Kick-off memo: soccer robot with an omnidirectional mirror

Our robotics group needs an autonomous soccer robot for middle-size league matches and for its own research on vision and team play. Students will build, repair and reprogram it. We plan five a year. Money is tight: this is a low-cost machine, and spending must show on the field.

What it must do:
- Drive at 1.25 m/s on indoor carpet, reach that speed within 1.5 s, and turn on the spot.
- Cross a single 5 mm carpet edge without losing drive.
- Keep a ball of 200 mm and 0.4 kg in front of it while driving, without gripping it, and kick it away at about 3 m/s.
- See the ball and the goals in every direction, up to 8 m away.
- Play for 15 minutes on a charge. The batteries must come out without lifting off the upper body.

What it must carry: our stock desktop computer parts. These are a Baby AT main board (220 x 190 mm), three full-height PCI cards (graphics, frame grabber, wireless network) and a 3.5 inch disk. We also want a video transmitter for spectators. The on-board supply is 12 V, to suit our chargers.

Limits: 500 mm long, 450 mm wide and 950 mm high, ready to play. No more than 25 kg, so that two people can lift it.

Environment: dry halls, and collisions with other robots at full speed.

Safety: a latching emergency stop within easy reach must cut the drives. Any stored voltage above 60 V must fall below 60 V within 2 s of a stop, and fingers must be kept from it.

Service: students must reach the computer's boards and connectors between halves without tools.

**Design reasoning**

**What the match asks of the machine**

I take 20 kg as the design mass, a weight of 196 N. Reaching 1.25 m/s at 1.2 m/s² takes 1.04 s and 24 N. Rolling on carpet adds perhaps 6 N. A collision that stops the robot from 1.25 m/s in 16 mm is 49 m/s², or 5 g. That is the load case for everything above the deck.

**Two driven wheels, because the kicker needs the middle**

Three omnidirectional wheels would let the robot move sideways. The third motor would lie on the centre line, 42 to 105 mm behind the middle, exactly where the kicker's plunger travels. Two wheels on one axis, 300 mm apart, turn on the spot and leave the centre free.

On 140 mm wheels, 1.25 m/s is 170 rpm. Acceleration and rolling need 30 N x 0.07 m / 2 = 1.05 N m per wheel. The 5 mm edge is harder: the lever is √(70² − 65²) = 26 mm, so half the weight asks 98 N x 0.026 m = 2.5 N m. A 12 V gearmotor with a 24:1 gearbox gives 2 N m rated and 4 N m peak.

Its length matters as much. The gearbox face sits 105 mm from the centre line and the kicker coil has a radius of 27.5 mm, so a full-width motor longer than 77 mm would hit the coil. A pancake motor needs 66 mm with its lead grommet.

The wheel sits 45 mm out from the gearbox face. A self-aligning bearing outside it, centred 64.5 mm from the face, takes 70% of the wheel load. Shaft, hub and bearing then form one line on three supports, so the outer bearer floats on its screws, is shimmed, and is tightened last.

**Four points on an uneven floor**

Ball castors stand 130 mm ahead of and behind the axle. If both were rigid, an edge under one could lift the tyres. The rear one therefore slides up 8 mm on four shoulder screws against a 26 to 36 N spring. With the front ball on a 5 mm edge and both castors trailing as they do in forward drive, the rear needs 5 x 152/108 = 7 mm. The screws slide in aluminium and need fresh grease before each tournament.

**Holding and striking the ball**

A plywood arch with a 70 mm recess meets the ball just above its centre, and two fingers 238 mm apart keep it from rolling away sideways. Nothing grips it.

For the kick, a pneumatic cylinder of 16 mm bore and 55 mm stroke uses 11 cm³ at 6 bar per shot. Fifty shots, with the bottle falling from 8 to 6 bar, need about 2 litres of bottle, as much room as both batteries take. A solenoid straight from 12 V draws only 2 A through its 6 ohm winding. Charged to 150 V, two 2,200 µF capacitors hold 50 J and drive about 19 A.

At a mean 60 N over 55 mm the coil gives 3.3 J. The return spring takes about 0.4 J of it. Shared by a 0.3 kg plunger and the 0.4 kg ball, the rest gives 2.9 m/s.

A missed shot is the worst load. At the 80 N peak, 4.4 J goes into a 15 mm nitrile ring. Squeezed to half, it sees a mean of 590 N, and I expect a peak near 1.7 kN. Two 50 mm struts lead this from the stop saddle through the bobbin into the front castor block, so the saddle's two deck screws do not take it alone.

**A wooden deck**

The deck is a 380 mm disc of 12 mm plywood, about 0.8 kg. A 4 mm aluminium disc would weigh 1.1 kg and be roughly a third as stiff in bending, since stiffness follows thickness cubed. Plywood also takes wood screws anywhere, which suits students adding boards.

**Batteries that slide out, a head that lifts off**

Two 12 V, 7 Ah lead-acid batteries stand side by side. One feeds drives and kicker, the other the computer, so a motor peak cannot reset the computer. They stand on a 12 mm bed, just over the side frames' 11 mm sill. Unstrapped and unplugged, they slide out to the right, the front one first.

The frames' posts carry the head and its tower, about 5 kg. At 5 g sideways each post takes 60 N, 80 mm above its narrowest section of 34 x 3 mm: 94 MPa, half of the 193 MPa at which 5052-H32 typically yields.

**Shoulders that let the mirror see the floor**

The main board, 220 mm wide, lies flat with the head's plug and air slots beside it, so the head needs its full 268 mm only low down. Above the shoulder the sides slope in by 25 degrees. Seen from a mirror 700 mm up, the floor beside the robot appears from about 250 mm off the centre line. Upright walls would hide it out to about 380 mm. The slopes and the rear carry three flaps on friction hinges, which open by hand and stay open.

**One mast for the mirror**

A clear tube round the optics would hide nothing, but one 160 mm across, 3 mm thick and 320 mm long weighs 0.56 kg and scratches. An 18 mm square aluminium mast and arm weigh 0.1 kg and hide a narrow strip astern. With 0.3 kg at the arm, 5 g gives 15 N x 194 mm / 401 mm³ = 7 MPa at the mast's upper screw hole. The mirror hangs on a clamped ball and is tipped 5 degrees to favour the view ahead. That leaves its rear edge sloping 41 degrees. The camera's ray meets the edge about 13 degrees off the upright and leaves it 2 x 41 + 13 = 95 degrees from straight down; 8 m, seen from 0.72 m up, takes 85. Tipped 10 degrees, the edge would give 2 x 36 + 11 = 83 degrees and show only 6 m. The smaller angle costs a few per cent of the detail ahead. The camera tilts between foam washers.

**Processes for five a year**

No piece justifies a mould or die. Plywood is routed. Brackets and the head shell are laser-cut and bent, with every inner radius equal to the thickness. Hubs, core and wheel discs are turned, and castor blocks are sawn from bar and drilled. The camera cradle and the mirror's shell and cap have shapes that would need several set-ups to mill, so they are sintered in nylon. Motors, castors, bearings, hinges, tyres and computer parts are bought.

**Power, stop and wiring**

The drive rail takes 10 A, with a 20 A peak, behind a 25 A fuse and a 30 A relay. The stop button on the tower drops the relay and also removes the bridges' gate supply, so a welded contact cannot keep the motors running. A lead of the stop loop also runs to the kicker controller, which would otherwise go on charging behind a welded contact. Without its own 12 V or the loop's, the controller stops charging and drains the capacitors through 220 ohms: 0.97 s x ln(150/60) = 0.9 s to 60 V. A clear guard encloses the controller, and the capacitor terminals have insulating caps. Open at the rear, the guard would let a finger into the 20 mm gap under the board. Its rear wall therefore ends 8 mm under the deck: the leads pass over it, and a 12 mm test finger does not.

Leads pass the deck through three 14 mm holes and run in clips. One 14-pole plug carries the head's power and stop loop; a ribbon and an encoder lead carry the signals between head and base.

**Building and servicing it**

Deck, arch and fingers come first, then the drives, built on the bench. Kicker, castors and lower boards follow, then frames and batteries. The head is built separately, lowered onto the posts and screwed from outside. Camera, mast, mirror and skirt come last.

**Check against the brief**

- Speed 1.25 m/s: to be tested. The rated 170 rpm gives just this, with nothing in hand for a tired battery. If it falls short, the 24:1 gearbox must give way to a faster one. Reached within 1.5 s: 1.04 s by calculation; that the rear spring holds the body level is to be tested.
- Turning on the spot: met, as the wheels share one axis and each has its own motor.
- 5 mm edge: met by calculation, 2.5 of 4 N m and 7 of 8 mm.
- Keeping the ball: to be tested. The recess takes 35% of the ball's diameter; a league that allows only a third would have the tips trimmed by 4 mm.
- Kick at 3 m/s: to be tested. The rod's axis is 15 mm below the ball's centre, because the coil must hang under the deck. Recharging takes about 5 s.
- Sight to 8 m all round: missed astern, where mast and head hide part of the rear. Beside the mast 8 m is met by calculation, 95 degrees against 85, and is to be tested. May the strip behind the mast stay hidden, as the robot can turn to look?
- 15 minutes: the drives' 10 A use 2.5 Ah, the computer's 7 A 1.75 Ah. At such currents a 7 Ah lead-acid battery gives only about half, 3.5 Ah; to be tested on aged batteries.
- Battery change with the head on: met. The cases, 130 mm together, pass between posts 134 mm apart, with their terminals 4 mm under the tray.
- Computer parts, transmitter and 12 V supply: met. All have their places, and take about 60 W of the converter's 100 W.
- Size: about 450 x 387 x 838 mm over screw heads, with the flaps shut and loose ribbons tucked in. Met, against 500 x 450 x 950 mm.
- Mass: 20 kg estimated against 25. Met, to be weighed.
- Collisions: frames (94 of 193 MPa) and mast (7 of 214 MPa) met by calculation, provided the stop takes 16 mm; the whole robot to be tested.
- Dry halls: met, as no part has to keep water out.
- Emergency stop: met by design, its button standing free about 0.5 m above the floor. Discharge: met by calculation, 0.9 s of 2 s, also if the relay's contact welds, as the stop loop's lead then stops the charging and starts the drain. Before release this is to be timed with the relay held shut. The motor bridges have no heat sink, and their 18 A peak is to be tested. Their heat must be worked out first, and sinks added if it is too much.
- Fingers kept from the stored voltage: met by design, as the guard's widest gap is 8 mm and a test finger is 12 mm thick. To be tried with one before release.
- Access without tools: met through the flaps, whose side openings are 196 mm long.
- Cost: not costed. Parts and work must be priced before the first five are ordered.

design.py (build123d, millimetres) builds the pieces and their assembly, and ends with product, the parts list, where each made piece names the folder of its shop programs. Its other words: bodies: what moves as one, the first standing still; joins: how the copies of a body hold; joints: a tree, each at 0 in the pose drawn; holds_by: the pair that keeps a setting, or hand, or load; stops: copies that meet at the end of a range; rolls: how it runs on the floor; springs: their two ends; cables: drawn only; order: each copy with the way it comes from, and how far; show: about six seconds of the product at work; along: threaded on before the wire is fixed; bends: pressed aside as the other moves; in_place: wound, tied or threaded where it sits; yearly: how many are made in a year; spec: the ratings, loads, sizes and flows of such a product; turn: leaves its place by turning; drives: what moves each axis; tools: tool points with their payload. Part 1 of 4:

FILE: design.py
"""Middle-size soccer robot with an omnidirectional mirror. Forward is +y; the origin lies on the floor under the wheel axis."""

from math import cos, degrees, hypot, radians, sin, sqrt, tan

from build123d import *


# ---------------------------------------------------------------- holes and sheet
clear = {3: 3.4, 4: 4.5, 5: 5.5, 6: 6.6}  # clearance holes by thread
pitch = {3: 0.5, 4: 0.7, 5: 0.8, 6: 1, 8: 1.25}
sunk_head = {3: 6.72, 4: 8.96, 5: 11.2}  # ISO 10642 heads
clinch = {3: (4.2, 6.3, 1.5), 5: (6.4, 8.7, 2), 6: (8.7, 11, 4)}  # shank, body and height of self-clinching nuts
rivet_d, rivet_hole = 3, 3.2
pilot_small, pilot_large, pilot_wood = 2.1, 2.5, 2.8  # for screws of 2.9, 3.5 and 4
lead_in = 0.5  # chamfer on shaft ends, spigots and bores
sheet_t, plate_t = 1.5, 3  # every bend has an inner radius of one thickness

# ---------------------------------------------------------------- deck, ball guide and skirt
deck_r, deck_t, deck_top, deck_front = 190, 12, 125, 180
deck_z = deck_top - deck_t
slot_w, slot_l = 28, 120
cable_hole_d = 14
cable_holes = [(-107, -110), (-93, -88), (89, -101)]
arch_t, arch_half, arch_tip, arch_back, recess = 9, 134, 255, 152, 70
arch_z = deck_z - arch_t
arch_leg_w, arch_hole_d, arch_hole_at = 20, 36, (88, 182)
finger_t, finger_root, finger_h, finger_tip_h, finger_knee = 15, 50, 52, 36, 150
finger_slit, finger_slit_z, finger_slit_l = 5, 18, 55
finger_x = arch_half - finger_t / 2
finger_screw_y = (66, 122, 185)
long_wood_screw, short_wood_screw, wood_head = 40, 20, 8
arch_screws = [(s * 44, 167) for s in (-1, 1)]
skirt_h, skirt_wrap, skirt_notch_w, skirt_notch_h, skirt_notch_r = 100, 266, 100, 26, 16
skirt_hole, skirt_pilot_l, finger_pilot_l = 4, 17, 32
skirt_screw_angles = [42 * k for k in range(-3, 4)]  # from the tail

# ---------------------------------------------------------------- drives (x from the centre line)
wheel_d, wheel_w, wheel_x = 140, 22, 150
axle_z = wheel_d / 2
rim_d, rim_chamfer, dish_d, web_t, web_x = 116, 1, 104, 8, 142
rim_flange_d, rim_flange_t = 122, 3  # the tyre's foot lies between two flanges, on a knurled seat
tread_grooves, tread_w, tread_depth = (8, 14), 1.5, 1
motor_d, motor_face, motor_pilot, motor_pcd = 84, 105, 28, 60
motor_steps = [(36, 63, 51), (84, 51, 27), (64, 27, 15), (84, 15, 0)]  # brush cap, armature, neck, gearbox: diameter, from and to behind the face
shaft_d, shaft_l, shaft_play = 12, 29, 0.03
key_w, key_l, key_x, key_seat, keyway_depth, keyway_l, chip_hole_d = 4, 14, 122, 2.5, 1.8, 20.5, 5  # parallel key to DIN 6885
bracket_w, bracket_drop, bracket_foot = 92, 83, 29
bracket_screw_x, bracket_screw_y = 125, 24
hub_x, hub_d, hub_flange_d, hub_flange_t, hub_spigot_d, hub_neck_d = 112, 26, 48, 6, 20, 13
hub_bore_l, set_screw_l, wheel_pcd, end_thread_l = 24, 6, 36, 12
encoder_d, encoder_t, encoder_seat_d, encoder_x = 64, 0.5, 22, 116
encoder_slots, encoder_slot_w, encoder_slot_l, encoder_track = 100, 0.8, 3, 27.5  # 400 counts a turn, 1.1 mm each
sensor_y, sensor_ears = -42, 22
bearing_bore, bearing_d, bearing_w, bearing_race = 10, 30, 9, 16.7  # ISO 15 size 1200, self-aligning
bearer_x, bearer_t, bearer_w, bearer_top_w, bearer_top_h, bearer_below = 165, 15, 44, 90, 13, 22
bearer_screw_y, bearer_relief, bearer_seat = 34, 26, bearing_d + 0.03  # play for retaining compound
bearer_hole, bearer_shim_t = 7, 1  # the bearer floats 1 mm on its screws and is shimmed to the height at which the shaft turns freely
bearer_top = axle_z - deck_z + bearer_shim_t

# ---------------------------------------------------------------- kicker and castors, under the deck
kicker_z, kicker_stroke, kicker_tip_y = 85, 55, 183
plunger_d, plunger_bore, core_front, stud_d, stud_l = 16, 16.5, 45, 8, 20
relief_d, relief_l, rod_thread_l, rod_chamfer = 6.2, 3.15, 23, 1.5
collar_d, collar_t, collar_thread_l = 34, 5, 13
buffer_d, buffer_t, shot_buffer_t = 34, 5, 15  # a shot that misses the ball squeezes the thick one to half; it is of nitrile, which throws little back
head_relief_d, head_relief_l = 13, 3  # room in the rear block for the collar screw's head while the thin buffer gives
block_w, block_l, block_h, castor_y, block_bore = 50, 44, 45, 130, 22
castor_holes = [(x, y) for x in (-17, 17) for y in (-14, 14)]
block_z = deck_z - block_h
shim_t = 3  # under the front block: it levels the deck
castor_h = block_z - shim_t
castor_ball_d, castor_trail, castor_plate_size, castor_plate_t = 50, 22, (48, 42), 1.5
castor_lift = 8  # the rear castor slides up on four shoulder screws, so that the tyres keep the weight on an uneven floor
rear_block_h, rear_block_screw_y, rear_block_thread_l = block_h + shim_t - castor_lift, 14, 11
# The shoulder screws slide in lithium grease NLGI 2, which keeps the castor's side load from locking them
guide_d, guide_l, guide_thread_l, guide_head, guide_hole, guide_pocket = 6.5, 50, 9.5, (10, 4.5), 6.7, 13  # ISO 7379
guide_washer_t = guide_l - castor_lift - rear_block_h
castor_spring_wire, castor_spring_d, castor_spring_coils, castor_spring_free = 1.2, 12, 14, 62  # 26 N at rest, 36 N lifted
castor_spring_hole, castor_spring_l = 13, 40
coil_d, coil_l, coil_flange_t, bobbin_d, winding_d = 55, 80, 3, 21.9, 53
coil_front = castor_y - block_l / 2
coil_rear = coil_front - coil_l
core_rear = -coil_front + buffer_t + collar_t
stop_y = core_rear + kicker_stroke + shot_buffer_t
saddle_w, saddle_drop, saddle_foot, saddle_screw_x, saddle_screw_y = 56, 46, 27, 18, 19
strut_x, strut_l = 18, 50  # two struts, close behind the buffer, lead the shot from the stop through the bobbin into the front block
spring_wire, spring_d, spring_coils, spring_free = 1.2, 19.6, 22, 140
spring_l = coil_rear - plate_t - core_rear
capacitor_d, capacitor_l, capacitor_x, capacitor_front, capacitor_drop = 50, 100, 57, -55, 29
tie_places = [(s * capacitor_x, y) for s in (-1, 1) for y in (-86, -138)]
choke_d, choke_h, choke_places = 34, 36, [(114, -82), (112, -120)]
strip_at, strip_l, strip_screw_gap = (-130, -96), 56, 36
coil_tie_y, tie_w, tie_t = (48, 88), 4.8, 1.2
clip_size, clip_t = (20, 10, 10), 1
low_clips = [(s * 42, y) for s in (-1, 1) for y in (-40, 2, 38)] + [(-108, -66)]
link_clips = [(s * 16, -62) for s in (-1, 1)]  # turned across, they hold the capacitors' links above the collar's path
high_clips = [(s * 116, y) for s in (-1, 1) for y in (-38, 72)]

# ---------------------------------------------------------------- circuit boards
board_t, board_hole, board_spacer_h = 1.6, 3.2, 12
board_post_h = 55  # the power board's pins hang clear of the shot buffer, which bulges as it is squeezed
driver_size, driver_at, driver_holes = (76, 124), (-74, 120), [(x, y) for y in (-57, 20.5) for x in (-33, 33)]
kicker_board_size, kicker_board_at, kicker_board_holes = (76, 96), (74, 106), [(x, y) for x in (-33, 33) for y in (-43, 36)]
guard_spacer_h, guard_gap, guard_rear, guard_right, guard_corner, guard_slit = 20, 2, 48, 118, 5, 8  # a clear guard keeps fingers from the kicker's 150 V
power_size, power_at, power_holes = (72, 56), (0, -50), [(-26, -22), (26, -22), (-32, 22), (32, 22)]
bus_size, bus_at, bus_holes = (82, 98), (-19, -107), [(-36, -45), (-36, 43), (28, -45), (36, 43)]
terminal_h, socket_reach = 6, 5  # a lead ends so high over a board's underside, and in a lying socket so far from its pins
# Where the pins of each keyed plug's socket stand.
driver_terminals = {"supply": (0, -44), "left": (19, -47), "right": (-19, -47), "signal": (-10.5, -26.5), "gates": (10.5, -20.5)}
kicker_terminals = {"chokes": (-23, -36), "capacitors": (-12, -29), "coil": (0, -32), "supply": (13, -31), "signal": (23, -36)}
socket_peg_d, socket_pegs = 3, {"chokes": 4.32, "capacitors": 10.05}  # Micro-Fit and Mini-Fit sockets: a peg so far from the pins
power_terminals = {"battery": (-21, 0), "drives": (21, 0), "kicker": (-21, 15), "buttons": (-8, 20), "watchdog": (5, 20), "gates": (17, 20)}
bus_terminals = {"port": (33, -18), "serial": (30, 23), "supply": (-24, -41)}
card_terminals = {"left": (-16, 51), "right": (16, 51)}
bus_z = deck_top + board_spacer_h
socket_size, socket_depth, socket_x, socket_rows, pinch = (37, 9, 14), 8, -6, 5.08, 0.04  # contacts pinch a card or plug by so much
socket_y = [43 - 16 * k for k in range(5)]  # four cards and a spare
card_size, card_tab, card_ways, card_pitch = (66, 52), (29.5, 9), 11, 2.54  # fingers on both faces
card_key_way, card_key_slot, card_key_t = 3, 2, 1.2  # a key takes the place of one pair of contacts, so a card goes in one way round only
card_key_x = (card_key_way - (card_ways - 1) / 2) * card_pitch
card_ear, card_ear_y, ear_play = (7, 8), 28, 0.4  # each card's ear stands in a slot of the keeper
keeper_x, keeper_y, keeper_l, keeper_h, keeper_foot, keeper_foot_l = -61.5, -88, 62, 58, 16, 38
keeper_screws = [(-9.5, -23), (-9.5, -1)]

# ---------------------------------------------------------------- upper base
base_y, head_square = 24, 152  # the head's four bolts lie on a square, so it also fits turned a quarter
frame_x, frame_h, frame_gap, frame_post_w, frame_sill, frame_foot = 101, 116, 134, 34, 11, 24.5
foot_w, foot_leg, foot_screw_drop, foot_slot = 18, 35, 25, 8.6  # four angles under the head drop between the posts and are screwed from outside
tee_nut_d, tee_nut_l = 5.2, 8
battery_size, battery_tab_y = (151, 65, 94), 22.5  # 12 V 7 Ah case
bay_gap, bed_size = 134, (150, 133, 12)  # room for two cases of 65 +1; the bed lifts them over the sill
pad_size = (110, 3, 5)  # foam on each cleat takes up the play
battery_y = [base_y + s * battery_size[1] / 2 for s in (-1, 1)]
battery_z, bed_screw_x = deck_top + bed_size[2], 30
boot_size, boot_x = (20, 8, 6), 56
battery_socket_size, battery_socket_at, battery_plug_l, battery_plug_nose = (8, 16, 16), (-21, 66), 16, (5.6, 13.6, 7)  # XT60, on the case's right end
loop_size, loop_at = (18, 16, 14), (21, 20)
strap_w, strap_half = 20, 77
frame_screw_x, frame_screw_y = 88, (-82, 82, *[y - base_y for y in battery_y])  # the inner ones also hold the straps
cleat_size, cleat_screw_x, cleat_screw_l = (116, 14, 18), 45, 30
converter_size, converter_y, converter_z = (199, 38, 98), 135, 10
converter_foot, converter_screw_at = (16, 11), (68, 25)
panel_at, panel_w, panel_h, panel_foot = (60.5, -119), 62, 88, 38
panel_screws = [(-12, -20), (-12, 20)]
start_at, switch_at, fuse_at = (-11, 66), (17, 66), [(-13, 30), (13, 30)]  # along and up the panel
panel_thread = 12
charging_size, charging_at, charging_turn = (18, 20, 32), (-34, -171), -12

# ---------------------------------------------------------------- head (z from its floor)
tray_t = 2
head_z = deck_top + frame_h + tray_t
head_half, head_front, head_rear, head_h, shoulder, slope = 134, 115, -163, 213, 81, 25
head_mid = (head_front + head_rear) / 2
top_half = head_half - (head_h - shoulder) * tan(radians(slope))
slope_l = (head_h - shoulder) / cos(radians(slope))
roof_z = head_h + sheet_t
wall_flange, top_flange, front_foot, rear_foot, corner_gap = 41, 20, 26, 16, 0.5
rivet_edge = 9
rear_rim, rear_sill = 24, 26
eave, eave_rivet, eave_rivet_y = 30, 8, (108, 130)
roof_rivet_x, roof_hole_d, roof_hole_y = 45, 16, 30
tray_half, tray_tail_half, tray_lip = 126, 100, 28
tray_windows, tray_window_y, tray_window_l = [(17, 58), (78, 20)], -129, 34  # middle and width
tray_slot, tray_slot_at = (12, 76), (119, -12)
head_socket_size, head_socket_at, head_plug_l, head_plug_nose = (11, 31, 14), (-119, 52), 14, (8.4, 28.4, 8)
notch_w, notch_depth = 30, 13  # in the tray's lips, for a finger under each side flap
shell_screws = [(x, head_front - rivet_edge) for x in (-115, -54, 54, 115)] + [(x, head_rear + rivet_edge) for x in (-88, -30, 30, 88)]
fan_size, fan_t, fan_holes, fan_hole_d, fan_z, fan_opening = 92, 25, 82.5, 4.3, 62, 88  # 92 mm fan
speaker_z, speaker_opening = 146, 44

hinge_w, hinge_leaf, hinge_rise, hinge_hole_x, hinge_hole_y, hinge_stop, hinge_gap = 32, 15, 3, 10, 10, 153, 0.5
side_flap_l, side_flap_skirt, side_hinge_x, left_open = 206, 54, 58, 149
rear_flap_h, rear_flap_inset, rear_hinge_x, rear_open = 157, 19, 40, 146
bumper_d, bumper_t, bumper_at = 10, 3, (116, 40)  # they hold the shut rear flap off its sill, for a fingertip

mainboard_size, mainboard_y, standoff_h, standoff_d = (220, 190), -11, 10, 4.2  # Baby AT, short form
mainboard_z = standoff_h - tray_t
mainboard_holes = [(93.5, -95.8), (-31, -95.8), (93.5, 59.1), (-102.1, 59.1)]  # Baby AT holes A, C, G and I
slot_x = [20.32 * k - 11.9 for k in range(3)]  # PCI slot pitch
pci_l, pci_w, pci_t, pci_offset, pci_tongue = 120, 18.4, 0.8, 7.2, (10.2, 7)  # a full-height PCI bracket
card_bar_y, card_bar_x, card_bar_w, card_bar_h, card_bar_flange, card_bar_tab = -110, 15.4, 100, 116, 17, 15
pci_y = card_bar_y + sheet_t + 0.6
card_bar_rivets = [(card_bar_x + s * (card_bar_w - card_bar_tab) / 2, card_bar_y - rivet_edge) for s in (-1, 1)]
disk_size, disk_y, disk_drop, disk_screw_y, disk_screw_z = (101.6, 146, 25.4), -58, 42, (-57.1, 44.5), 6.35  # 3.5 inch drive to SFF-8301
disk_thread, disk_pitch, disk_screw_l = 3.5, 0.79, 5  # 6-32 UNC
disk_bracket_l, disk_bracket_y, disk_play = 130, -70, 0.3  # the screws draw the channel's legs in
disk_plug_size, disk_plug_x, disk_ribbon_x, disk_socket_depth = (21, 6.4, 16), -35, 16, 6
plinth_y, plinth_l, plinth_half, plinth_h, plinth_foot = -105, 70, 26, 12, 20
plinth_rivets = [(s * 38, y) for s in (-1, 1) for y in (-125, -85)]
bracket_rivets = [(s * 38, -30) for s in (-1, 1)]
transmitter_size, transmitter_y = (68, 134, 28), -121
transmitter_screw_y = (-132, -82)
lid_h, lid_seam, lid_screw_edge = 6, 0.6, 6
aerial_y, aerial_l, aerial_lean, aerial_nut = -46, 128, 10, (11, 5)

memory_x, memory_y, cooler_at = (-93, -82, -71), 15, (-40, 42)
slot_size, slot_mouth, slot_y = (85, 9, 14), (80.4, board_t - pinch, 8), -26.5  # the fingers begin 41 from the bracket
header_w, header_h, header_depth, plug_w, plug_h = 9, 9, 6, 6, 11
plug_l = {40: 55.5, 26: 38, 10: 17.5}  # IDC plugs by their ways
disk_header_at, power_header_at, power_plug_size = (58, -14), (-103, -68), (48, 7, 18)  # the AT supply's twelve poles
at_pitch, ribbon_pitch = 3.96, 1.27
plug_top = mainboard_z + board_t + header_h - header_depth + plug_h
# Ribbons: stations along each, with the direction of its width there.
loose_path = [((-51, -23, plug_top), (0, 1, 0)), ((-56, -24, 40), (0, 1, 0)), ((-74, -28, 48), (0, 1, 0)), ((-111, -40, 41), (0, 1, 0)), ((-154, -42, 24), (0, 1, 0.2)), ((-186, -30, 1), (0, 1, 0)),
              ((-213, -15, -22), (-0.2, 1, 0)), ((-240, -5, -66), (-0.5, 1, 0)), ((-264, -3, -130), (-0.5, 1, 0)), ((-282, -3, -166), (0, 1, 0))]
port_path = [((-90, -83, plug_top), (0, 1, 0)), ((-87, -90, 42), (0, 1, 0)), ((-72, -114, 54), (0, 1, 0)), ((-42, -129, 50), (0, 1, 0)), ((-12, -129, 34), (0, 1, 0)), ((8, -129, 0), (0, 1, 0)),
             ((14, -125, -45), (0, 1, 0)), ((14, -125, -92), (0, 1, 0))]
service_path = [((78, -93, plug_top), (1, 0, 0)), ((78, -100, 36), (1, 0, 0)), ((78, -118, 32), (1, 0, 0)), ((76, -134, 4), (1, 0, 0)), ((72, -153, -32), (1, 0, 0)), ((70, -180, -94), (1, 0, 0)),
                ((68, -198, -114), (1, 0, 0))]

# ---------------------------------------------------------------- tower, mast and mirror (z from the head's floor)
tower_half, tower_top, tower_rear, tower_lean, cheek_lap, cheek_heel = 23, 398, -4, 6, 14, -16
tower_front_top, cheek_round = 384, 12
cheek_rivet_y = (2, 62)
stop_thread, stop_head_d, stop_y_at, stop_up = 22, 40, 66, 70  # the emergency stop stands free on the right cheek, so far up its slope
tower_tab_z, tower_tab_h, tower_tab_l = 338, 18, 18
tower_tab_round = 8  # the camera's cradle swings past the tabs' corners
camera_y, camera_z, camera_tilt, camera_swing = 60, 367, 20, 15
cradle_size, cradle_round, cradle_pocket, cradle_roof = (43, 56, 52), 14, 31, 12
camera_board, camera_holes, lens_d, lens_top = 30, 24, 20, 40
disc_d, disc_t, trunnion_d, trunnion_play = 52, 3, 10, 0.2
washer_d, washer_bore, washer_t, washer_gap = 50, 32, 3, 2  # the foam is squeezed by a third
pin_d, pin_seat, pin_l, pin_r, pin_slot = 3, 2.98, 12, 13, 3.4
tube, tube_wall = 18, 1.5
mast_y, mast_z, mast_lean, mast_l = 6, 328, 4, 257
mast_block_l, mast_screw_z = 66, (10, 56)
arm_z, arm_tip = 578, 137
gusset_drop, gusset_r = 93, 60
arm_screw_y, gusset_screw_z = (46, 76, 124), (190, 230)
stem_y, stem_d, stem_l, marker_z, marker_size, marker_tail = 94, 5, 85, 543, 44, 61
ball_z, ball_d = 513, 14
mirror_d, mirror_ahead, mirror_tilt, mirror_most, mirror_swing = 150, 29, 5, 27, 12
shell_lip, shell_rim, shell_crown, shell_wall = -34, -24, -11, 2.5  # below the ball's centre
glass_d, glass_t, glass_seat = 144, 2, 3
glass_r = 100
socket_w, socket_screw_y, cap_gap, cap_t, cap_hole, cap_round, socket_blend = 26, 13, 1, 4.5, 12, 2.5, 3

CENTRED = (Align.CENTER, Align.CENTER, Align.MIN)
HANGING = (Align.CENTER, Align.CENTER, Align.MAX)
FLIP = Rot(0, 180, 0)
ALONG_X, ALONG_Y = Rot(0, 90, 0), Rot(-90, 0, 0)


# ================================================================ modelling aids
def facing(origin, way):
    """A place whose z points along way."""
    return Plane(origin=origin, z_dir=way).location


def rod(d, start, end, mode=Mode.ADD, place=Location()):
    """A cylinder on the z axis of place."""
    with Locations(place * Pos(0, 0, min(start, end))):
        Cylinder(d / 2, abs(end - start), align=CENTRED, mode=mode)


def brick(xs, ys, zs, mode=Mode.ADD):
    with Locations((sum(xs) / 2, sum(ys) / 2, sum(zs) / 2)):
        Box(*(abs(b - a) for a, b in (xs, ys, zs)), mode=mode)


def pierce(places, d, reach=6):
    """Holes through the sheets that lie within reach of each place."""
    with Locations(*places):
        Hole(d / 2, reach)


def turned(steps, breaks=None):
    """A body of revolution about z from (diameter, z) corners; breaks gives the chamfer at some of them."""
    with BuildSketch(Plane.XZ) as section:
        Polygon(*[(d / 2, z) for d, z in steps], align=None)
        for (d, z), size in (breaks or {}).items():
            chamfer(section.vertices().sort_by_distance((d / 2, z, 0))[0], size)
    revolve(section.sketch, Axis.Z)


def bend(a, b, inside, angle=90, t=sheet_t):
    """Bends the sheet on from the edge a-b of its outer face, toward inside. Gives the outer plane of what follows, its y pointing away from the bend."""
    a, b, inside = Vector(a), Vector(b), Vector(inside).normalized()
    along = (b - a).normalized()
    hinge = Axis(a + inside * 2 * t, along)
    revolve(Face(Wire.make_polygon([a, b, b + inside * t, a + inside * t])), hinge, angle)
    inside = inside.rotate(Axis((0, 0, 0), along), angle)
    return Plane(origin=hinge.position - inside * 2 * t, x_dir=along, z_dir=inside)


def setback(angle=90, t=sheet_t):
    """From a bend's outer corner to where its radius begins."""
    return 2 * t * tan(radians(angle / 2))


def flange(a, b, inside, length, angle=90, t=sheet_t, corner=2):
    """A flange on the edge a-b, which runs clockwise round the sheet seen from inside; length counts from the outer corner."""
    plane = bend(a, b, inside, angle, t)
    with BuildSketch(plane) as leg:
        Rectangle((Vector(b) - Vector(a)).length, length - setback(angle, t), align=Align.MIN)
        fillet(leg.vertices().group_by(Axis.Y)[-1], corner)
    extrude(leg.sketch, t, dir=plane.z_dir)


def hat(half, height, foot, length, t=sheet_t):
    """A hat section along y: feet on z = 0, half as wide inside, its top at height."""
    back = setback(90, t)
    edge = half + t - back
    brick((-edge, edge), (-length / 2, length / 2), (height - t, height))
    for s in (-1, 1):
        bend((s * edge, -s * length / 2, height), (s * edge, s * length / 2, height), (0, 0, -1), 90, t)
        brick((s * half, s * (half + t)), (-length / 2, length / 2), (back, height - back))
        flange((s * half, s * length / 2, back), (s * half, -s * length / 2, back), (s, 0, 0), foot, 90, t)


def half_at(z, layers=0):
    """Half the head's width on its slope, so many sheets outside the frames."""
    return head_half + layers * sheet_t / cos(radians(slope)) - (z - shoulder) * tan(radians(slope))


def gable(inset):
    """Corners of the head's section, clockwise from the left foot, drawn in by inset."""
    side, knee, top = head_half - inset, shoulder - inset * tan(radians(slope / 2)), top_half - inset * tan(radians(45 - slope / 2))
    return [(-side, inset), (-side, knee), (-top, head_h - inset), (top, head_h - inset), (side, knee), (side, inset)]


def on_slope(side, y, down, out):
    """A place on the right (1) or left (-1) slope: z points out of it, y up it."""
    normal, fall = Vector(side * cos(radians(slope)), 0, sin(radians(slope))), Vector(side * sin(radians(slope)), 0, -cos(radians(slope)))
    return Plane(origin=Vector(side * top_half, y, head_h) + fall * down + normal * out, x_dir=(0, side, 0), z_dir=normal).location


def tower_front_y(z):
    return head_front - 1 - (z - roof_z) * tan(radians(tower_lean))


def make_ribbon(path, width):
    """A flat cable that rises from its plug and runs through (point, direction of its width) stations."""
    line = Edge.make_spline([Vector(p) for p, _ in path], [(0, 0, 1), Vector(path[-1][0]) - Vector(path[-2][0])])
    edge = Edge.make_spline([Vector(p) + Vector(across).normalized() for p, across in path], [(0, 0, 1), Vector(path[-1][0]) - Vector(path[-2][0])])
    cuts = []
    for k in range(25):
        point, way = line @ (k / 24), line % (k / 24)
        across = edge @ (k / 24) - point
        cuts.append(Face.make_rect(width, 1, Plane(origin=point, x_dir=across - way * way.dot(across), z_dir=way)))
    with BuildPart() as cable:
        loft(cuts)
    return cable.part


# ================================================================ places that pieces share
SIDES = [Rot(0, 0, 180), Location()]  # left, right
AXLES = [side * Pos(0, 0, axle_z) * ALONG_X for side in SIDES]  # z points outward, x down
HEAD = Pos(0, 0, head_z)
MAST = Pos(0, mast_y, mast_z) * Rot(-mast_lean, 0, 0)
CAMERA = Pos(0, camera_y, camera_z) * Rot(-camera_tilt, 0, 0)
MIRROR = Pos(0, stem_y, ball_z) * Rot(mirror_tilt, 0, 0)
SADDLES = [Pos(0, coil_rear, deck_z) * Rot(0, 0, 180), Pos(0, stop_y, deck_z)]
BLOCKS = [Pos(0, castor_y, block_z), Pos(0, -castor_y, deck_z - rear_block_h)]
CASTORS = [Pos(0, s * castor_y, castor_h) for s in (1, -1)]
CASTOR_BALL = Pos(0, -castor_trail, castor_ball_d / 2 - castor_h)
FRAMES = [Pos(0, base_y, deck_top) * side for side in SIDES]
PANEL = Pos(*panel_at, deck_top)
DRIVER, KICKER_BOARD = (Pos(*at, deck_z - board_spacer_h) * FLIP for at in (driver_at, kicker_board_at))
POWER_BOARD = Pos(*power_at, deck_z - board_post_h) * FLIP
BUS = Pos(*bus_at, bus_z)
SOCKETS = [BUS * Pos(socket_x, y, board_t) for y in socket_y]
CARDS = [place * Pos(0, board_t / 2, socket_size[2] - socket_depth) * Rot(90, 0, 0) for place in SOCKETS[:4]]
hinge_z = head_h - eave - hinge_gap
FLAP_AXES = [on_slope(s, head_mid, eave + hinge_gap, sheet_t + hinge_rise) for s in (-1, 1)] + [Pos(0, head_rear - sheet_t - hinge_rise, hinge_z) * Rot(90, 0, 0)]
flap_angles, hinge_x = (left_open, 0, rear_open), (side_hinge_x, side_hinge_x, rear_hinge_x)
FLAPS = [axis * Rot(-angle, 0, 0) for axis, angle in zip(FLAP_AXES, flap_angles)]
FIXED_LEAVES = [axis * Pos(s * x, 0, 0) for axis, x in zip(FLAP_AXES, hinge_x) for s in (-1, 1)]
MOVING_LEAVES = [flap * Pos(s * x, 0, 0) for flap, x in zip(FLAPS, hinge_x) for s in (-1, 1)]
TRUNNIONS = [CAMERA * side * ALONG_X for side in SIDES]
STOP = on_slope(1, stop_y_at, -stop_up, 2 * sheet_t)
KEEPER = Pos(keeper_x, keeper_y, deck_top)
CONVERTER = Pos(0, converter_y, deck_top)
BATTERIES = [Pos(0, y, battery_z) for y in battery_y]
BATTERY_SOCKETS = [battery * Pos((battery_size[0] + battery_socket_size[0]) / 2, *battery_socket_at) * FLIP for battery in BATTERIES]
FEET = [Pos(0, base_y + s * head_square / 2, deck_top + frame_h) * side for s in (-1, 1) for side in SIDES]
FOOT_SCREW = Pos(frame_x, 0, -foot_screw_drop) * ALONG_X
HEAD_SOCKET = Pos(*head_socket_at, head_socket_size[2] - tray_t - 1) * FLIP
GUARD = Pos(0, 0, deck_z - board_spacer_h - board_t - guard_spacer_h)

plan = lambda place: (place.position.X, place.position.Y)
bracket_nuts = [side * Pos(bracket_screw_x, s * bracket_screw_y, deck_z - plate_t) * FLIP for side in SIDES for s in (-1, 1)]
saddle_nuts = [saddle * Pos(s * saddle_screw_x, saddle_screw_y, -plate_t) * FLIP for saddle in SADDLES for s in (-1, 1)]
strut_holes = [facing((s * strut_x, 0, kicker_z - deck_z), (0, -1, 0)) for s in (-1, 1)]
bearer_screws = [(s * (bearer_x + bearer_t / 2), y * bearer_screw_y) for s in (-1, 1) for y in (-1, 1)]
block_screws, guide_places = ([plan(castor * Pos(x, y)) for x, y in castor_holes] for castor in CASTORS)
rear_block_screws = [(0, s * rear_block_screw_y) for s in (-1, 1)]
HEAD_RELIEF = facing((0, block_l / 2, kicker_z - deck_z + rear_block_h), (0, 1, 0))
deck_screws = [*map(plan, bracket_nuts), *map(plan, saddle_nuts), *choke_places, *[plan(BLOCKS[1] * Pos(*p)) for p in rear_block_screws]]
finger_screws = [(s * finger_x, y) for y in finger_screw_y for s in (-1, 1)]
frame_screws = [(s * frame_screw_x, base_y + y) for y in frame_screw_y for s in (-1, 1)]
CLEATS = [Pos(0, base_y, deck_top) * side * Pos(0, (bay_gap + cleat_size[1]) / 2) for side in SIDES]
cleat_screws = [plan(cleat * Pos(s * cleat_screw_x, 0)) for cleat in CLEATS for s in (-1, 1)]
bed_screws = [(s * bed_screw_x, base_y) for s in (-1, 1)]
converter_screws = [Pos(x * converter_screw_at[0], y * converter_screw_at[1], sheet_t) for x in (-1, 1) for y in (-1, 1)]
spacer_places = [board * Pos(x, y) for board, holes in ((DRIVER, driver_holes), (KICKER_BOARD, kicker_board_holes), (BUS, bus_holes)) for x, y in holes]
post_places = [POWER_BOARD * Pos(x, y) for x, y in power_holes]
strip_screws = [(strip_at[0], strip_at[1] + s * strip_screw_gap / 2) for s in (-1, 1)]
skirt_screws = [Rot(0, 0, a) * facing((0, -deck_r, deck_t / 2), (0, -1, 0)) for a in skirt_screw_angles]
motor_screws = [(x * motor_pcd / sqrt(8), y * motor_pcd / sqrt(8)) for x in (-1, 1) for y in (-1, 1)]
sensor_screws = [(s * sensor_ears / 2, sensor_y) for s in (-1, 1)]
wheel_screws = [(x * wheel_pcd / sqrt(8), y * wheel_pcd / sqrt(8)) for x in (-1, 1) for y in (-1, 1)]
head_bolts = [(x * head_square / 2, base_y + y * head_square / 2) for y in (-1, 1) for x in (-1, 1)]
fan_screws = [(x * fan_holes / 2, y * fan_holes / 2) for x in (-1, 1) for y in (-1, 1)]
FAN = Pos(0, head_front, fan_z) * ALONG_Y
HEADERS = [Plane(origin=(*path[0][0][:2], mainboard_z + board_t), x_dir=path[0][1], z_dir=(0, 0, 1)).location for path in (loose_path, port_path, service_path)]
DISK_HEADER, POWER_HEADER = (Pos(*at, mainboard_z + board_t) * Rot(0, 0, 90) for at in (disk_header_at, power_header_at))
ribbon_end = lambda path: Plane(origin=path[-1][0], x_dir=path[-1][1], z_dir=Vector(path[-1][0]) - Vector(path[-2][0])).location
card_screws = [(x + 10, card_bar_y + sheet_t - rivet_edge) for x in slot_x]
DISK = Pos(0, disk_y, head_h - disk_drop)
disk_screws = [facing((s * disk_size[0] / 2, y, disk_screw_z), (s, 0, 0)) for s in (-1, 1) for y in disk_screw_y]
DISK_SOCKETS = [Pos(x, disk_size[1] / 2, disk_screw_z) * ALONG_Y for x in (disk_plug_x, disk_ribbon_x)]
BUMPERS = [facing((s * bumper_at[0], head_rear, bumper_at[1]), (0, 1, 0)) for s in (-1, 1)]
rear_ajar = degrees(bumper_t / (hinge_z - bumper_at[1] - bumper_d / 2))

# Rivets: each place lies on the outermost face, z pointing out.
rear_roof_rivets = [Pos(s * roof_rivet_x, head_rear + rivet_edge, roof_z) for s in (-1, 1)]
front_roof_rivets = [Pos(s * roof_rivet_x, head_front - rivet_edge - 1, roof_z + sheet_t) for s in (-1, 1)]
rear_eave_rivets = [on_slope(s, head_mid - y, eave_rivet, sheet_t) for s in (-1, 1) for y in eave_rivet_y]
front_eave_rivets = [on_slope(s, head_mid + y, eave_rivet, 2 * sheet_t) for s in (-1, 1) for y in eave_rivet_y]
cheek_rivets = [on_slope(s, y, eave_rivet, 2 * sheet_t) for s in (-1, 1) for y in cheek_rivet_y]
tab_rivets = [facing((s * (tower_half + sheet_t), tower_front_y(tower_tab_z) - rivet_edge - 1, tower_tab_z), (s, 0, 0)) for s in (-1, 1)]
leaf_holes = lambda way: [Pos(s * hinge_hole_x, way * hinge_hole_y, sheet_t - hinge_rise) for s in (-1, 1)]
fixed_leaf_rivets = [leaf * hole for leaf in FIXED_LEAVES for hole in leaf_holes(1)]
moving_leaf_rivets = [leaf * hole for leaf in MOVING_LEAVES for hole in leaf_holes(-1)]
mast_screws = [MAST * facing((-tower_half - sheet_t, 0, z), (-1, 0, 0)) for z in mast_screw_z]
gusset_screws = [*[facing((-tube / 2 - sheet_t, y, arm_z), (-1, 0, 0)) for y in arm_screw_y], *[MAST * facing((-tube / 2 - sheet_t, 0, z), (-1, 0, 0)) for z in gusset_screw_z]]
mast_rear_y = lambda z: mast_y - tube / 2 / cos(radians(mast_lean)) + (z - mast_z) * tan(radians(mast_lean))
GUSSET = Plane(origin=(0, mast_rear_y(arm_z + tube / 2), arm_z + tube / 2), x_dir=(0, 1, 0), z_dir=(1, 0, 0)).location
ARM = Pos(0, mast_rear_y(arm_z) + tube / cos(radians(mast_lean)), arm_z)
arm_l = arm_tip - ARM.position.Y


# ================================================================ base
def make_deck():
    with BuildPart() as deck:
        with BuildSketch():
            Circle(deck_r)
            with Locations((0, deck_front)):
                Rectangle(2 * deck_r, deck_r, align=(Align.CENTER, Align.MIN), mode=Mode.SUBTRACT)
            with Locations((-wheel_x, 0), (wheel_x, 0)):
                RectangleRounded(slot_w, slot_l, 6, mode=Mode.SUBTRACT)
            with Locations(*cable_holes):
                Circle(cable_hole_d / 2, mode=Mode.SUBTRACT)
        extrude(amount=deck_t)
        for places, d, head in ((deck_screws + block_screws, clear[5], sunk_head[5]), (map(plan, post_places), clear[3], sunk_head[3]), (finger_screws[:4] + arch_screws, clear[4], wood_head)):
            with Locations(*[(x, y, deck_t) for x, y in places]):
                CounterSinkHole(d / 2, head / 2, counter_sink_angle=90)
        small = [*map(plan, spacer_places), *strip_screws, *tie_places, *cleat_screws, *bed_screws]
        large = [*[plan(PANEL * Pos(*p)) for p in panel_screws], *[plan(KEEPER * Pos(*p)) for p in keeper_screws], *[plan(CONVERTER * p) for p in converter_screws]]
        for places, d in ((frame_screws, tee_nut_d), (small, pilot_small), (large, pilot_large), (bearer_screws, bearer_hole), (guide_places, guide_pocket)):
            with Locations(*places):
                Hole(d / 2)
        pierce(skirt_screws, pilot_large, skirt_pilot_l)
    return deck.part


def make_arch():
    """The fixed concave arch in which the ball is pushed."""
    tip, leg = arch_half - finger_t, arch_half - arch_leg_w
    with BuildPart() as arch:
        with BuildSketch() as outline:
            with BuildLine():
                Polyline((tip, arch_tip), (arch_half, arch_tip), (arch_half, finger_root), (leg, finger_root), (leg, arch_back), (-leg, arch_back),
                         (-leg, finger_root), (-arch_half, finger_root), (-arch_half, arch_tip), (-tip, arch_tip))
                ThreePointArc((-tip, arch_tip), (0, arch_tip - recess), (tip, arch_tip))
            make_face()
            fillet(outline.vertices(), 5)
            with Locations(*[(s * arch_hole_at[0], arch_hole_at[1]) for s in (-1, 1)]):
                Circle(arch_hole_d / 2, mode=Mode.SUBTRACT)
        extrude(amount=arch_t)
        with Locations(*finger_screws[:4]):
            Hole(clear[4] / 2)
        with Locations(*arch_screws):
            Hole(pilot_wood / 2)
        with Locations(*[(x, y, arch_t) for x, y in finger_screws[4:]]):
            CounterSinkHole(clear[4] / 2, wood_head / 2, counter_sink_angle=90)
    return arch.part


def make_finger():
    """A tapered guide finger; x runs forward from its root, y up to its top edge."""
    length = arch_tip - finger_root
    with BuildPart() as finger:
        with BuildSketch() as outline:
            Polygon((0, 0), (0, -finger_h), (finger_knee - finger_root, -finger_h), (length, -finger_tip_h), (length, 0), align=None)
            fillet(outline.vertices().group_by(Axis.Y)[0] + outline.vertices().group_by(Axis.X)[-1].sort_by(Axis.Y)[:1], 9)
            with Locations((length, -finger_slit_z)):
                SlotOverall(2 * finger_slit_l, finger_slit, mode=Mode.SUBTRACT)
        extrude(amount=finger_t)
        pierce([facing((y - finger_root, 0, finger_t / 2), (0, 1, 0)) for y in finger_screw_y], pilot_wood, finger_pilot_l)
    return finger.part


def make_skirt():
    """A band round the deck's edge, open between the fingers; z = 0 is the deck's underside."""
    with BuildPart() as skirt:
        with BuildSketch(Plane.XZ.rotated((0, 0, -90 - skirt_wrap / 2))):
            with Locations((deck_r, deck_t)):
                Rectangle(sheet_t, skirt_h, align=(Align.MIN, Align.MAX))
        revolve(axis=Axis.Z, revolution_arc=skirt_wrap)
        with BuildSketch(Plane.XZ):
            with Locations((0, deck_t - skirt_h)):
                RectangleRounded(skirt_notch_w, 2 * skirt_notch_h, skirt_notch_r)
        extrude(amount=2 * deck_r, mode=Mode.SUBTRACT)
        pierce(skirt_screws, skirt_hole)
    return skirt.part


# ================================================================ drives: z is the wheel axis, x points down
def make_gearmotor():
    with BuildPart() as case:
        for d, start, end in motor_steps:
            rod(d, -start, -end)
        chamfer([e for e in case.edges().filter_by(GeomType.CIRCLE) if e.radius == motor_d / 2], 1.5)
        rod(motor_pilot, 0, plate_t)
        rod(12, -motor_steps[0][1] - 3, -motor_steps[0][1])  # grommet of the two leads
        rod(shaft_d + 0.05, -14, plate_t, Mode.SUBTRACT)
        pierce([Pos(*p) for p in motor_screws], 5, 10)
    return case.part


def make_motor_shaft():
    with BuildPart() as shaft:
        turned([(0, -13), (shaft_d - shaft_play, -13), (shaft_d - shaft_play, shaft_l), (0, shaft_l)], {(shaft_d, shaft_l): lead_in})
        with BuildSketch(Plane.YZ.offset(shaft_d / 2 - key_seat)):
            with Locations((0, key_x - motor_face)):
                SlotOverall(key_l, key_w, rotation=90)
        extrude(amount=key_w, mode=Mode.SUBTRACT)
    return shaft.part


def make_key():
    with BuildPart() as key:
        with BuildSketch():
            SlotOverall(key_l, key_w)
        extrude(amount=key_w)
    return key.part


def make_motor_bracket():
    top, back = axle_z - deck_z, setback(90, plate_t)
    with BuildPart() as bracket:
        with BuildSketch() as web:
            with Locations((top + back, 0)):
                Rectangle(bracket_drop - back, bracket_w, align=(Align.MIN, Align.CENTER))
            fillet(web.vertices().group_by(Axis.X)[-1], 22)
            Circle(motor_pilot / 2 + 0.1, mode=Mode.SUBTRACT)
        extrude(amount=plate_t)
        flange((top + back, -bracket_w / 2, 0), (top + back, bracket_w / 2, 0), (0, 0, 1), bracket_foot, 90, plate_t, 4)
        pierce([Pos(*p) for p in motor_screws], clear[5])
        pierce([Pos(*p) for p in sensor_screws], 3)
        pierce([facing((top, s * bracket_screw_y, bracket_screw_x - motor_face), (1, 0, 0)) for s in (-1, 1)], clinch[5][0])
    return bracket.part


hub_seat, hub_flange, hub_web, hub_shoulder = encoder_x - hub_x, web_x - hub_flange_t - hub_x, web_x - hub_x, bearer_x - hub_x
hub_spigot = hub_spigot_d - 0.05
hub_l = hub_shoulder + bearing_w - 0.2  # the end washer clamps the bearing's inner ring


def make_hub():
    with BuildPart() as hub:
        turned([(shaft_d, 0), (encoder_seat_d, 0), (encoder_seat_d, hub_seat), (hub_d, hub_seat), (hub_d, hub_flange), (hub_flange_d, hub_flange), (hub_flange_d, hub_web),
                (hub_spigot, hub_web), (hub_spigot, hub_web + web_t), (hub_neck_d, hub_web + web_t), (hub_neck_d, hub_shoulder), (bearing_bore, hub_shoulder), (bearing_bore, hub_l),
                (5, hub_l), (5, hub_l - end_thread_l), (0, hub_l - end_thread_l), (0, hub_bore_l), (shaft_d, hub_bore_l)],
               dict.fromkeys([(shaft_d, 0), (encoder_seat_d, 0), (hub_flange_d, hub_flange), (hub_spigot, hub_web + web_t), (bearing_bore, hub_l)], lead_in))
        pierce([Pos(*p, hub_web) for p in wheel_screws], 4, hub_flange_t)
        brick((0, shaft_d / 2 + keyway_depth), (-key_w / 2, key_w / 2), (0, keyway_l), Mode.SUBTRACT)
        rod(chip_hole_d, 0, hub_d, Mode.SUBTRACT, Pos(0, 0, keyway_l) * ALONG_X)  # the keyway runs out into it
        rod(5, 0, hub_d, Mode.SUBTRACT, Pos(0, 0, key_x - hub_x) * ALONG_X)
    return hub.part


web_in = web_x - wheel_x + wheel_w / 2  # from the rim's inner face


def make_wheel_disc():
    near, far = rim_flange_t, wheel_w - rim_flange_t
    with BuildPart() as disc:
        turned([(rim_flange_d, 0), (rim_flange_d, near), (rim_d, near), (rim_d, far), (rim_flange_d, far), (rim_flange_d, wheel_w),
                (dish_d, wheel_w), (dish_d, web_in + web_t), (hub_spigot_d, web_in + web_t), (hub_spigot_d, web_in), (dish_d, web_in), (dish_d, 0)],
               {(rim_flange_d, 0): rim_chamfer, (rim_flange_d, wheel_w): rim_chamfer, (hub_spigot_d, web_in): lead_in})
        with Locations(*wheel_screws):
            Hole(clear[4] / 2)
    return disc.part


def make_tyre():
    """Warmed and levered over a flange of its wheel."""
    near, far, bore = rim_flange_t, wheel_w - rim_flange_t, rim_d - 0.6  # drawn as it sits; its free bore is 110
    with BuildPart() as tyre:
        turned([(bore, near), (rim_flange_d, near), (rim_flange_d, 0), (wheel_d, 0), (wheel_d, wheel_w), (rim_flange_d, wheel_w), (rim_flange_d, far), (bore, far)])
        fillet(tyre.edges().filter_by(GeomType.CIRCLE).sort_by(SortBy.RADIUS)[-2:], 8)
        for z in tread_grooves:
            with Locations((0, 0, z - tread_w / 2)):
                add(make_ring(wheel_d + 2, wheel_d - 2 * tread_depth, tread_w), mode=Mode.SUBTRACT)
    return tyre.part


def make_encoder_disc():
    with BuildPart() as disc:
        with BuildSketch():
            Circle(encoder_d / 2)
            Circle(encoder_seat_d / 2 + 0.1, mode=Mode.SUBTRACT)
            with PolarLocations(encoder_track, encoder_slots):
                Rectangle(encoder_slot_l, encoder_slot_w, mode=Mode.SUBTRACT)
        extrude(amount=encoder_t)
    return disc.part


def make_light_barrier():
    gap = encoder_x - encoder_t / 2 - motor_face - plate_t
    with BuildPart() as fork:
        brick((-5, 5), (sensor_y - 4, -encoder_track + 4), (0, gap + 5.5))
        brick((-5, 5), (-encoder_d / 2 - 1.5, 0), (gap - 1.5, gap + 1.5), Mode.SUBTRACT)
        with BuildSketch():
            with Locations((0, sensor_y)):
                SlotCenterToCenter(sensor_ears, 7)
        extrude(amount=2.5)
        pierce([Pos(*p) for p in sensor_screws], clear[3])
    return fork.part


def make_axle_bearer():
    top = bearer_top
    with BuildPart() as bearer:
        with BuildSketch() as outline:
            Polygon((top, -bearer_top_w / 2), (top + bearer_top_h, -bearer_top_w / 2), (top + bearer_top_h, -bearer_w / 2), (bearer_below, -bearer_w / 2),
                    (bearer_below, bearer_w / 2), (top + bearer_top_h, bearer_w / 2), (top + bearer_top_h, bearer_top_w / 2), (top, bearer_top_w / 2), align=None)
            fillet(outline.vertices().filter_by(lambda v: v.X > top + 1), 6)
            Circle(bearer_relief / 2, mode=Mode.SUBTRACT)
        extrude(amount=bearer_t)
        rod(bearer_seat, 0, bearing_w, Mode.SUBTRACT)
        chamfer(bearer.edges().filter_by(GeomType.CIRCLE).filter_by(lambda e: abs(e.radius - bearer_seat / 2) < 1e-6).sort_by(Axis.Z)[0], lead_in)
        pierce([facing((top, s * bearer_screw_y, bearer_t / 2), (1, 0, 0)) for s in (-1, 1)], 5, bearer_top_h)
    return bearer.part


def make_bearer_shim():
    with BuildPart() as shim:
        with BuildSketch():
            RectangleRounded(bearer_t, bearer_top_w, 2)
            with Locations((0, -bearer_screw_y), (0, bearer_screw_y)):
                Circle(clear[5] / 2, mode=Mode.SUBTRACT)
        extrude(amount=bearer_shim_t)
    return shim.part


def make_ring(d, bore, height):
    """Washers, spacers, bearing rings and other plain rings."""
    with BuildPart() as ring:
        with BuildSketch():
            Circle(d / 2)
            Circle(bore / 2, mode=Mode.SUBTRACT)
        extrude(amount=height)
    return ring.part


# ================================================================ kicker and castors
def make_castor_block():
    """Carries the front castor; its bore holds the bobbin's nose."""
    with BuildPart() as block:
        Box(block_w, block_l, block_h, align=CENTRED)
        pierce([Pos(0, 0, kicker_z - block_z) * ALONG_Y], block_bore, block_l)
        with Locations(*castor_holes):
            Hole(clear[5] / 2)
    return block.part


def make_rear_block():
    """Guides the rear castor in four greased bores, holds its spring and stops the returning plunger."""
    with BuildPart() as block:
        Box(block_w, block_l, rear_block_h, align=CENTRED)
        rod(castor_spring_hole, 0, castor_spring_l - castor_lift, Mode.SUBTRACT)
        with Locations(*castor_holes):
            Hole(guide_hole / 2)
        pierce([Pos(*p, rear_block_h) for p in rear_block_screws], 5, rear_block_thread_l)
        pierce([HEAD_RELIEF], head_relief_d, head_relief_l)
    return block.part


def make_castor_spring():
    return make_ring(castor_spring_d, castor_spring_d - 2 * castor_spring_wire, castor_spring_l)


def make_shoulder_screw():
    """z = 0 is its shoulder."""
    head, top = guide_head[0], guide_l + guide_head[1]
    with BuildPart() as screw:
        turned([(0, -guide_thread_l), (5, -guide_thread_l), (5, 0), (guide_d, 0), (guide_d, guide_l), (head, guide_l), (head, top), (0, top)], {(head, top): lead_in})
        with BuildSketch(Plane.XY.offset(top)):
            RegularPolygon(1.5, 6, major_radius=False)
        extrude(amount=-2.5, mode=Mode.SUBTRACT)
    return screw.part


def make_castor_shim():
    with BuildPart() as shim:
        with BuildSketch():
            RectangleRounded(block_w, block_l, 3)
            with Locations(*castor_holes):
                Circle(clear[5] / 2, mode=Mode.SUBTRACT)
        extrude(amount=shim_t)
    return shim.part


def make_kicker_saddle():
    """Hangs from z = 0; its foot points along +y."""
    back = setback(90, plate_t)
    with BuildPart() as saddle:
        with BuildSketch(Plane.XZ) as web:
            with Locations((0, -back)):
                Rectangle(saddle_w, saddle_drop - back, align=(Align.CENTER, Align.MAX))
            fillet(web.vertices().group_by(Axis.Y)[0], 16)
            with Locations((0, kicker_z - deck_z)):
                Circle(block_bore / 2 + 0.1, mode=Mode.SUBTRACT)
        extrude(amount=-plate_t)
        flange((saddle_w / 2, 0, -back), (-saddle_w / 2, 0, -back), (0, 1, 0), saddle_foot, 90, plate_t, 4)
        pierce([Pos(s * saddle_screw_x, saddle_screw_y) for s in (-1, 1)], clinch[5][0])
        with Locations(*strut_holes):
            CounterSinkHole(clear[3] / 2, sunk_head[3] / 2, plate_t, counter_sink_angle=90)
    return saddle.part


bobbin_l = plate_t + coil_l + block_l
winding_from, winding_to = plate_t + coil_flange_t, plate_t + coil_l - coil_flange_t


def make_bobbin():
    """Coil former and slide bearing of the plunger."""
    with BuildPart() as bobbin:
        turned([(plunger_bore, 0), (bobbin_d, 0), (bobbin_d, plate_t), (coil_d, plate_t), (coil_d, winding_from), (bobbin_d, winding_from), (bobbin_d, winding_to), (coil_d, winding_to),
                (coil_d, plate_t + coil_l), (bobbin_d, plate_t + coil_l), (bobbin_d, bobbin_l), (plunger_bore, bobbin_l)],
               {(bobbin_d, bobbin_l): lead_in, (plunger_bore, bobbin_l): lead_in})
    return bobbin.part


core_l, rod_l = core_front - core_rear, kicker_tip_y - core_front


def make_kicker_core():
    with BuildPart() as core:
        turned([(6, 0), (plunger_d, 0), (plunger_d, core_l), (relief_d, core_l), (relief_d, core_l + relief_l), (stud_d, core_l + relief_l), (stud_d, core_l + stud_l), (0, core_l + stud_l),
                (0, collar_thread_l), (6, collar_thread_l)], {(plunger_d, 0): lead_in, (plunger_d, core_l): lead_in, (stud_d, core_l + stud_l): 1})
    return core.part


def make_kicker_rod():
    with BuildPart() as tip:
        turned([(stud_d, 0), (plunger_d, 0), (plunger_d, rod_l), (0, rod_l), (0, rod_thread_l), (stud_d, rod_thread_l)], {(plunger_d, 0): lead_in, (plunger_d, rod_l): rod_chamfer})
    return tip.part


def make_collar():
    with BuildPart() as collar:
        turned([(clear[6], 0), (collar_d, 0), (collar_d, collar_t), (clear[6], collar_t)], {(collar_d, collar_t): lead_in})
    return collar.part


def make_buffer():
    return make_ring(buffer_d, block_bore, buffer_t)


def make_shot_buffer():
    return make_ring(buffer_d, block_bore, shot_buffer_t)


def make_return_spring():
    return make_ring(spring_d, spring_d - 2 * spring_wire, spring_l)

def make_castor_plate():
    with BuildPart() as plate:
        with BuildSketch():
            RectangleRounded(*castor_plate_size, 5)
            with Locations(*castor_holes):
                Circle(clear[5] / 2, mode=Mode.SUBTRACT)
        extrude(amount=-castor_plate_t)
        rod(16, -castor_plate_t, -5)
        rod(8, -5, -16)
    return plate.part


def make_castor_hood():
    r, centre = castor_ball_d / 2, tuple(CASTOR_BALL.position)
    with BuildPart() as hood:
        with Locations(centre):
            Sphere(r + 3.5)
        rod(20, -5, -32)
        with Locations(centre):
            Sphere(r + 1, mode=Mode.SUBTRACT)
        brick((-2 * r, 2 * r), (-3 * r, r), (-2 * castor_h, centre[2] - 6), Mode.SUBTRACT)
        rod(8.1, -5, -16.5, Mode.SUBTRACT)
        rod(6, -r - 2, r + 2, place=Pos(*centre) * ALONG_X)
    return hood.part


def make_castor_ball():
    with BuildPart() as ball:
        Sphere(castor_ball_d / 2)
        Cylinder(3.05, castor_ball_d, mode=Mode.SUBTRACT)
    return ball.part


def make_capacitor():
    with BuildPart() as can:
        rod(capacitor_d, -capacitor_l, 0)
        fillet(can.edges().filter_by(GeomType.CIRCLE), 2)
        for s in (-1, 1):
            rod(8, 0, 4, place=Pos(s * 11, 0))
    return can.part


def make_cable_tie():
    """A tie on its screw mount, which lies on z = 0."""
    with BuildPart() as tie:
        rod(capacitor_d + 2.6, -2.4, 2.4, place=Pos(0, 0, -capacitor_drop) * ALONG_Y)
        brick((-7, 7), (-7, 7), (capacitor_d / 2 - capacitor_drop + 0.4, 0))
        rod(capacitor_d, -8, 8, Mode.SUBTRACT, Pos(0, 0, -capacitor_drop) * ALONG_Y)
        with Locations(Pos(0, 0, -3.5) * FLIP):
            CounterSinkHole(1.6, 3, 5, counter_sink_angle=90)
    return tie.part


def make_coil_tie():
    with BuildPart() as tie:
        rod(winding_d + 2 * tie_t, -tie_w / 2, tie_w / 2)
        with Locations((0, winding_d / 2 + 2)):
            Box(7, 5, tie_w + 2)
        rod(winding_d, -tie_w, tie_w, Mode.SUBTRACT)
    return tie.part


def make_cable_clip():
    """Sticks on z = 0; the leads snap in through the slit in its top."""
    w, l, h = clip_size
    with BuildPart() as clip:
        with BuildSketch(Plane.XZ.offset(-l / 2)):
            RectangleRounded(w, h, 2, align=(Align.CENTER, Align.MIN))
            with Locations((0, h / 2)):
                RectangleRounded(w - 2 * clip_t, h - 2 * clip_t, 1, mode=Mode.SUBTRACT)
            with Locations((0, h)):
                Rectangle(1, h, mode=Mode.SUBTRACT)
        extrude(amount=l)
    return clip.part


def make_choke():
    with BuildPart() as choke:
        rod(choke_d, 0, choke_h)
        fillet(choke.edges().filter_by(GeomType.CIRCLE), 2)
        rod(5, 0, 12, Mode.SUBTRACT)
        rod(14, choke_h - 6, choke_h, Mode.SUBTRACT)
    return choke.part


def make_terminal_strip():
    with BuildPart() as strip:
        Box(20, strip_l, board_spacer_h + board_t, align=CENTRED)
        with Locations((0, 0, board_spacer_h + board_t)):
            with GridLocations(13, 9, 2, 6):
                Cylinder(3, 4, align=CENTRED)
        pierce([Pos(0, s * strip_screw_gap / 2) for s in (-1, 1)], board_hole, 20)
    return strip.part


# ================================================================ circuit boards
def make_board(size, holes):
    with BuildPart() as board:
        with BuildSketch():
            Rectangle(*size)
            with Locations(*holes):
                Circle(board_hole / 2, mode=Mode.SUBTRACT)
        extrude(amount=board_t)
    return board.part


def make_motor_driver():
    return make_board(driver_size, driver_holes)


def make_kicker_controller():
    with BuildPart() as board:
        add(make_board(kicker_board_size, kicker_board_holes))
        with BuildSketch(), Locations(*[(kicker_terminals[name][0], kicker_terminals[name][1] - behind) for name, behind in socket_pegs.items()]):
            Circle(socket_peg_d / 2)
        extrude(amount=board_t, mode=Mode.SUBTRACT)
    return board.part


def make_power_board():
    return make_board(power_size, power_holes)


def make_bus_board():
    return make_board(bus_size, bus_holes)


def make_bus_card():
    """The outline of all four plug-in cards; y = 0 is the edge of the fingers."""
    with BuildPart() as card:
        with BuildSketch() as outline:
            Rectangle(*card_tab, align=(Align.CENTER, Align.MIN))
            with Locations((0, card_tab[1])):
                Rectangle(*card_size, align=(Align.CENTER, Align.MIN))
            with Locations((-card_size[0] / 2, card_ear_y)):
                Rectangle(*card_ear, align=(Align.MAX, Align.CENTER))
            fillet(outline.vertices().filter_by(lambda v: v.Y > 1 and abs(v.X) < card_tab[0] or abs(v.Y - card_ear_y) < card_ear[1]), 1)
            with Locations((card_key_x, 0)):
                SlotOverall(2 * card_tab[1], card_key_slot, rotation=90, mode=Mode.SUBTRACT)
        extrude(amount=board_t)
    return card.part


def make_card_socket():
    with BuildPart() as socket:
        add(make_header(socket_size, (card_tab[0] + 0.4, board_t - pinch, socket_depth)))
        with Locations((card_key_x, 0, socket_size[2] - 1)):
            Box(card_key_t, socket_size[1], socket_depth, align=HANGING)
    return socket.part


def make_card_keeper():
    """Slides sideways over the cards' ears, so that they can neither lift nor rock."""
    back, rear = setback(), -keeper_l / 2
    ears = [(KEEPER.inverse() * card * Pos(0, card_ear_y, board_t / 2)).position for card in CARDS]
    with BuildPart() as keeper:
        with BuildSketch(Plane.YZ) as web:
            with Locations((0, back)):
                Rectangle(keeper_l, keeper_h - back, align=(Align.CENTER, Align.MIN))
            fillet(web.vertices().group_by(Axis.Y)[-1], 3)
            with Locations(*[(ear.Y, ear.Z) for ear in ears]):
                Rectangle(board_t + 2 * ear_play, card_ear[1] + 2 * ear_play, mode=Mode.SUBTRACT)
        extrude(amount=-sheet_t)
        flange((0, rear, back), (0, rear + keeper_foot_l, back), (-1, 0, 0), keeper_foot)
        pierce([Pos(*p) for p in keeper_screws], 4)
    return keeper.part


def make_kicker_guard():
    """A floor under the kicker controller with walls at its left, in front and at the rear, where the leads pass over; the arch's leg and the finger close its right side."""
    (x, y), (w, l), back = kicker_board_at, kicker_board_size, setback()
    left, rear, front = x - w / 2 - guard_gap - sheet_t + back, guard_rear + back, y + l / 2 + guard_gap + sheet_t - back
    reach = lambda z: z - guard_gap / 2 - GUARD.position.Z + sheet_t
    with BuildPart() as guard:
        brick((left, guard_right), (rear, front), (-sheet_t, 0))
        flange((left, rear + corner_gap, -sheet_t), (left, front - guard_corner, -sheet_t), (0, 0, 1), reach(deck_z))
        flange((guard_right, rear, -sheet_t), (left + corner_gap, rear, -sheet_t), (0, 0, 1), reach(deck_z) + guard_gap / 2 - guard_slit)
        flange((left + corner_gap, front, -sheet_t), (guard_right, front, -sheet_t), (0, 0, 1), reach(arch_z))
        pierce([Pos(*plan(place)) for place in spacer_places[4:8]], clear[3])
    return guard.part


def make_post(length):
    with BuildPart() as post:
        with BuildSketch():
            RegularPolygon(2.75, 6, major_radius=False)
        extrude(amount=length)
        pierce([Pos(0, 0, z) for z in (0, length)], 3, 10)
    return post.part


# ================================================================ upper base
def make_side_frame():
    """Two posts on a sill; the head rests on the posts, and the batteries go in between them."""
    back, outer, end = setback(90, plate_t), frame_x + plate_t, frame_gap / 2 + frame_post_w
    with BuildPart() as frame:
        with BuildSketch(Plane.YZ.offset(frame_x)) as web:
            with Locations((0, back)):
                Rectangle(2 * end, frame_h - back, align=(Align.CENTER, Align.MIN))
            with Locations((0, frame_sill)):
                RectangleRounded(frame_gap, 2 * frame_h, 1, align=(Align.CENTER, Align.MIN), mode=Mode.SUBTRACT)
            fillet(web.vertices().group_by(Axis.Y)[-1], 2)
        extrude(amount=plate_t)
        flange((outer, -end, back), (outer, end, back), (-1, 0, 0), frame_foot, 90, plate_t)
        pierce([Pos(frame_screw_x, y) for y in frame_screw_y], clear[4])
        pierce([Pos(0, s * head_square / 2, frame_h) * FOOT_SCREW for s in (-1, 1)], clear[5])
    return frame.part
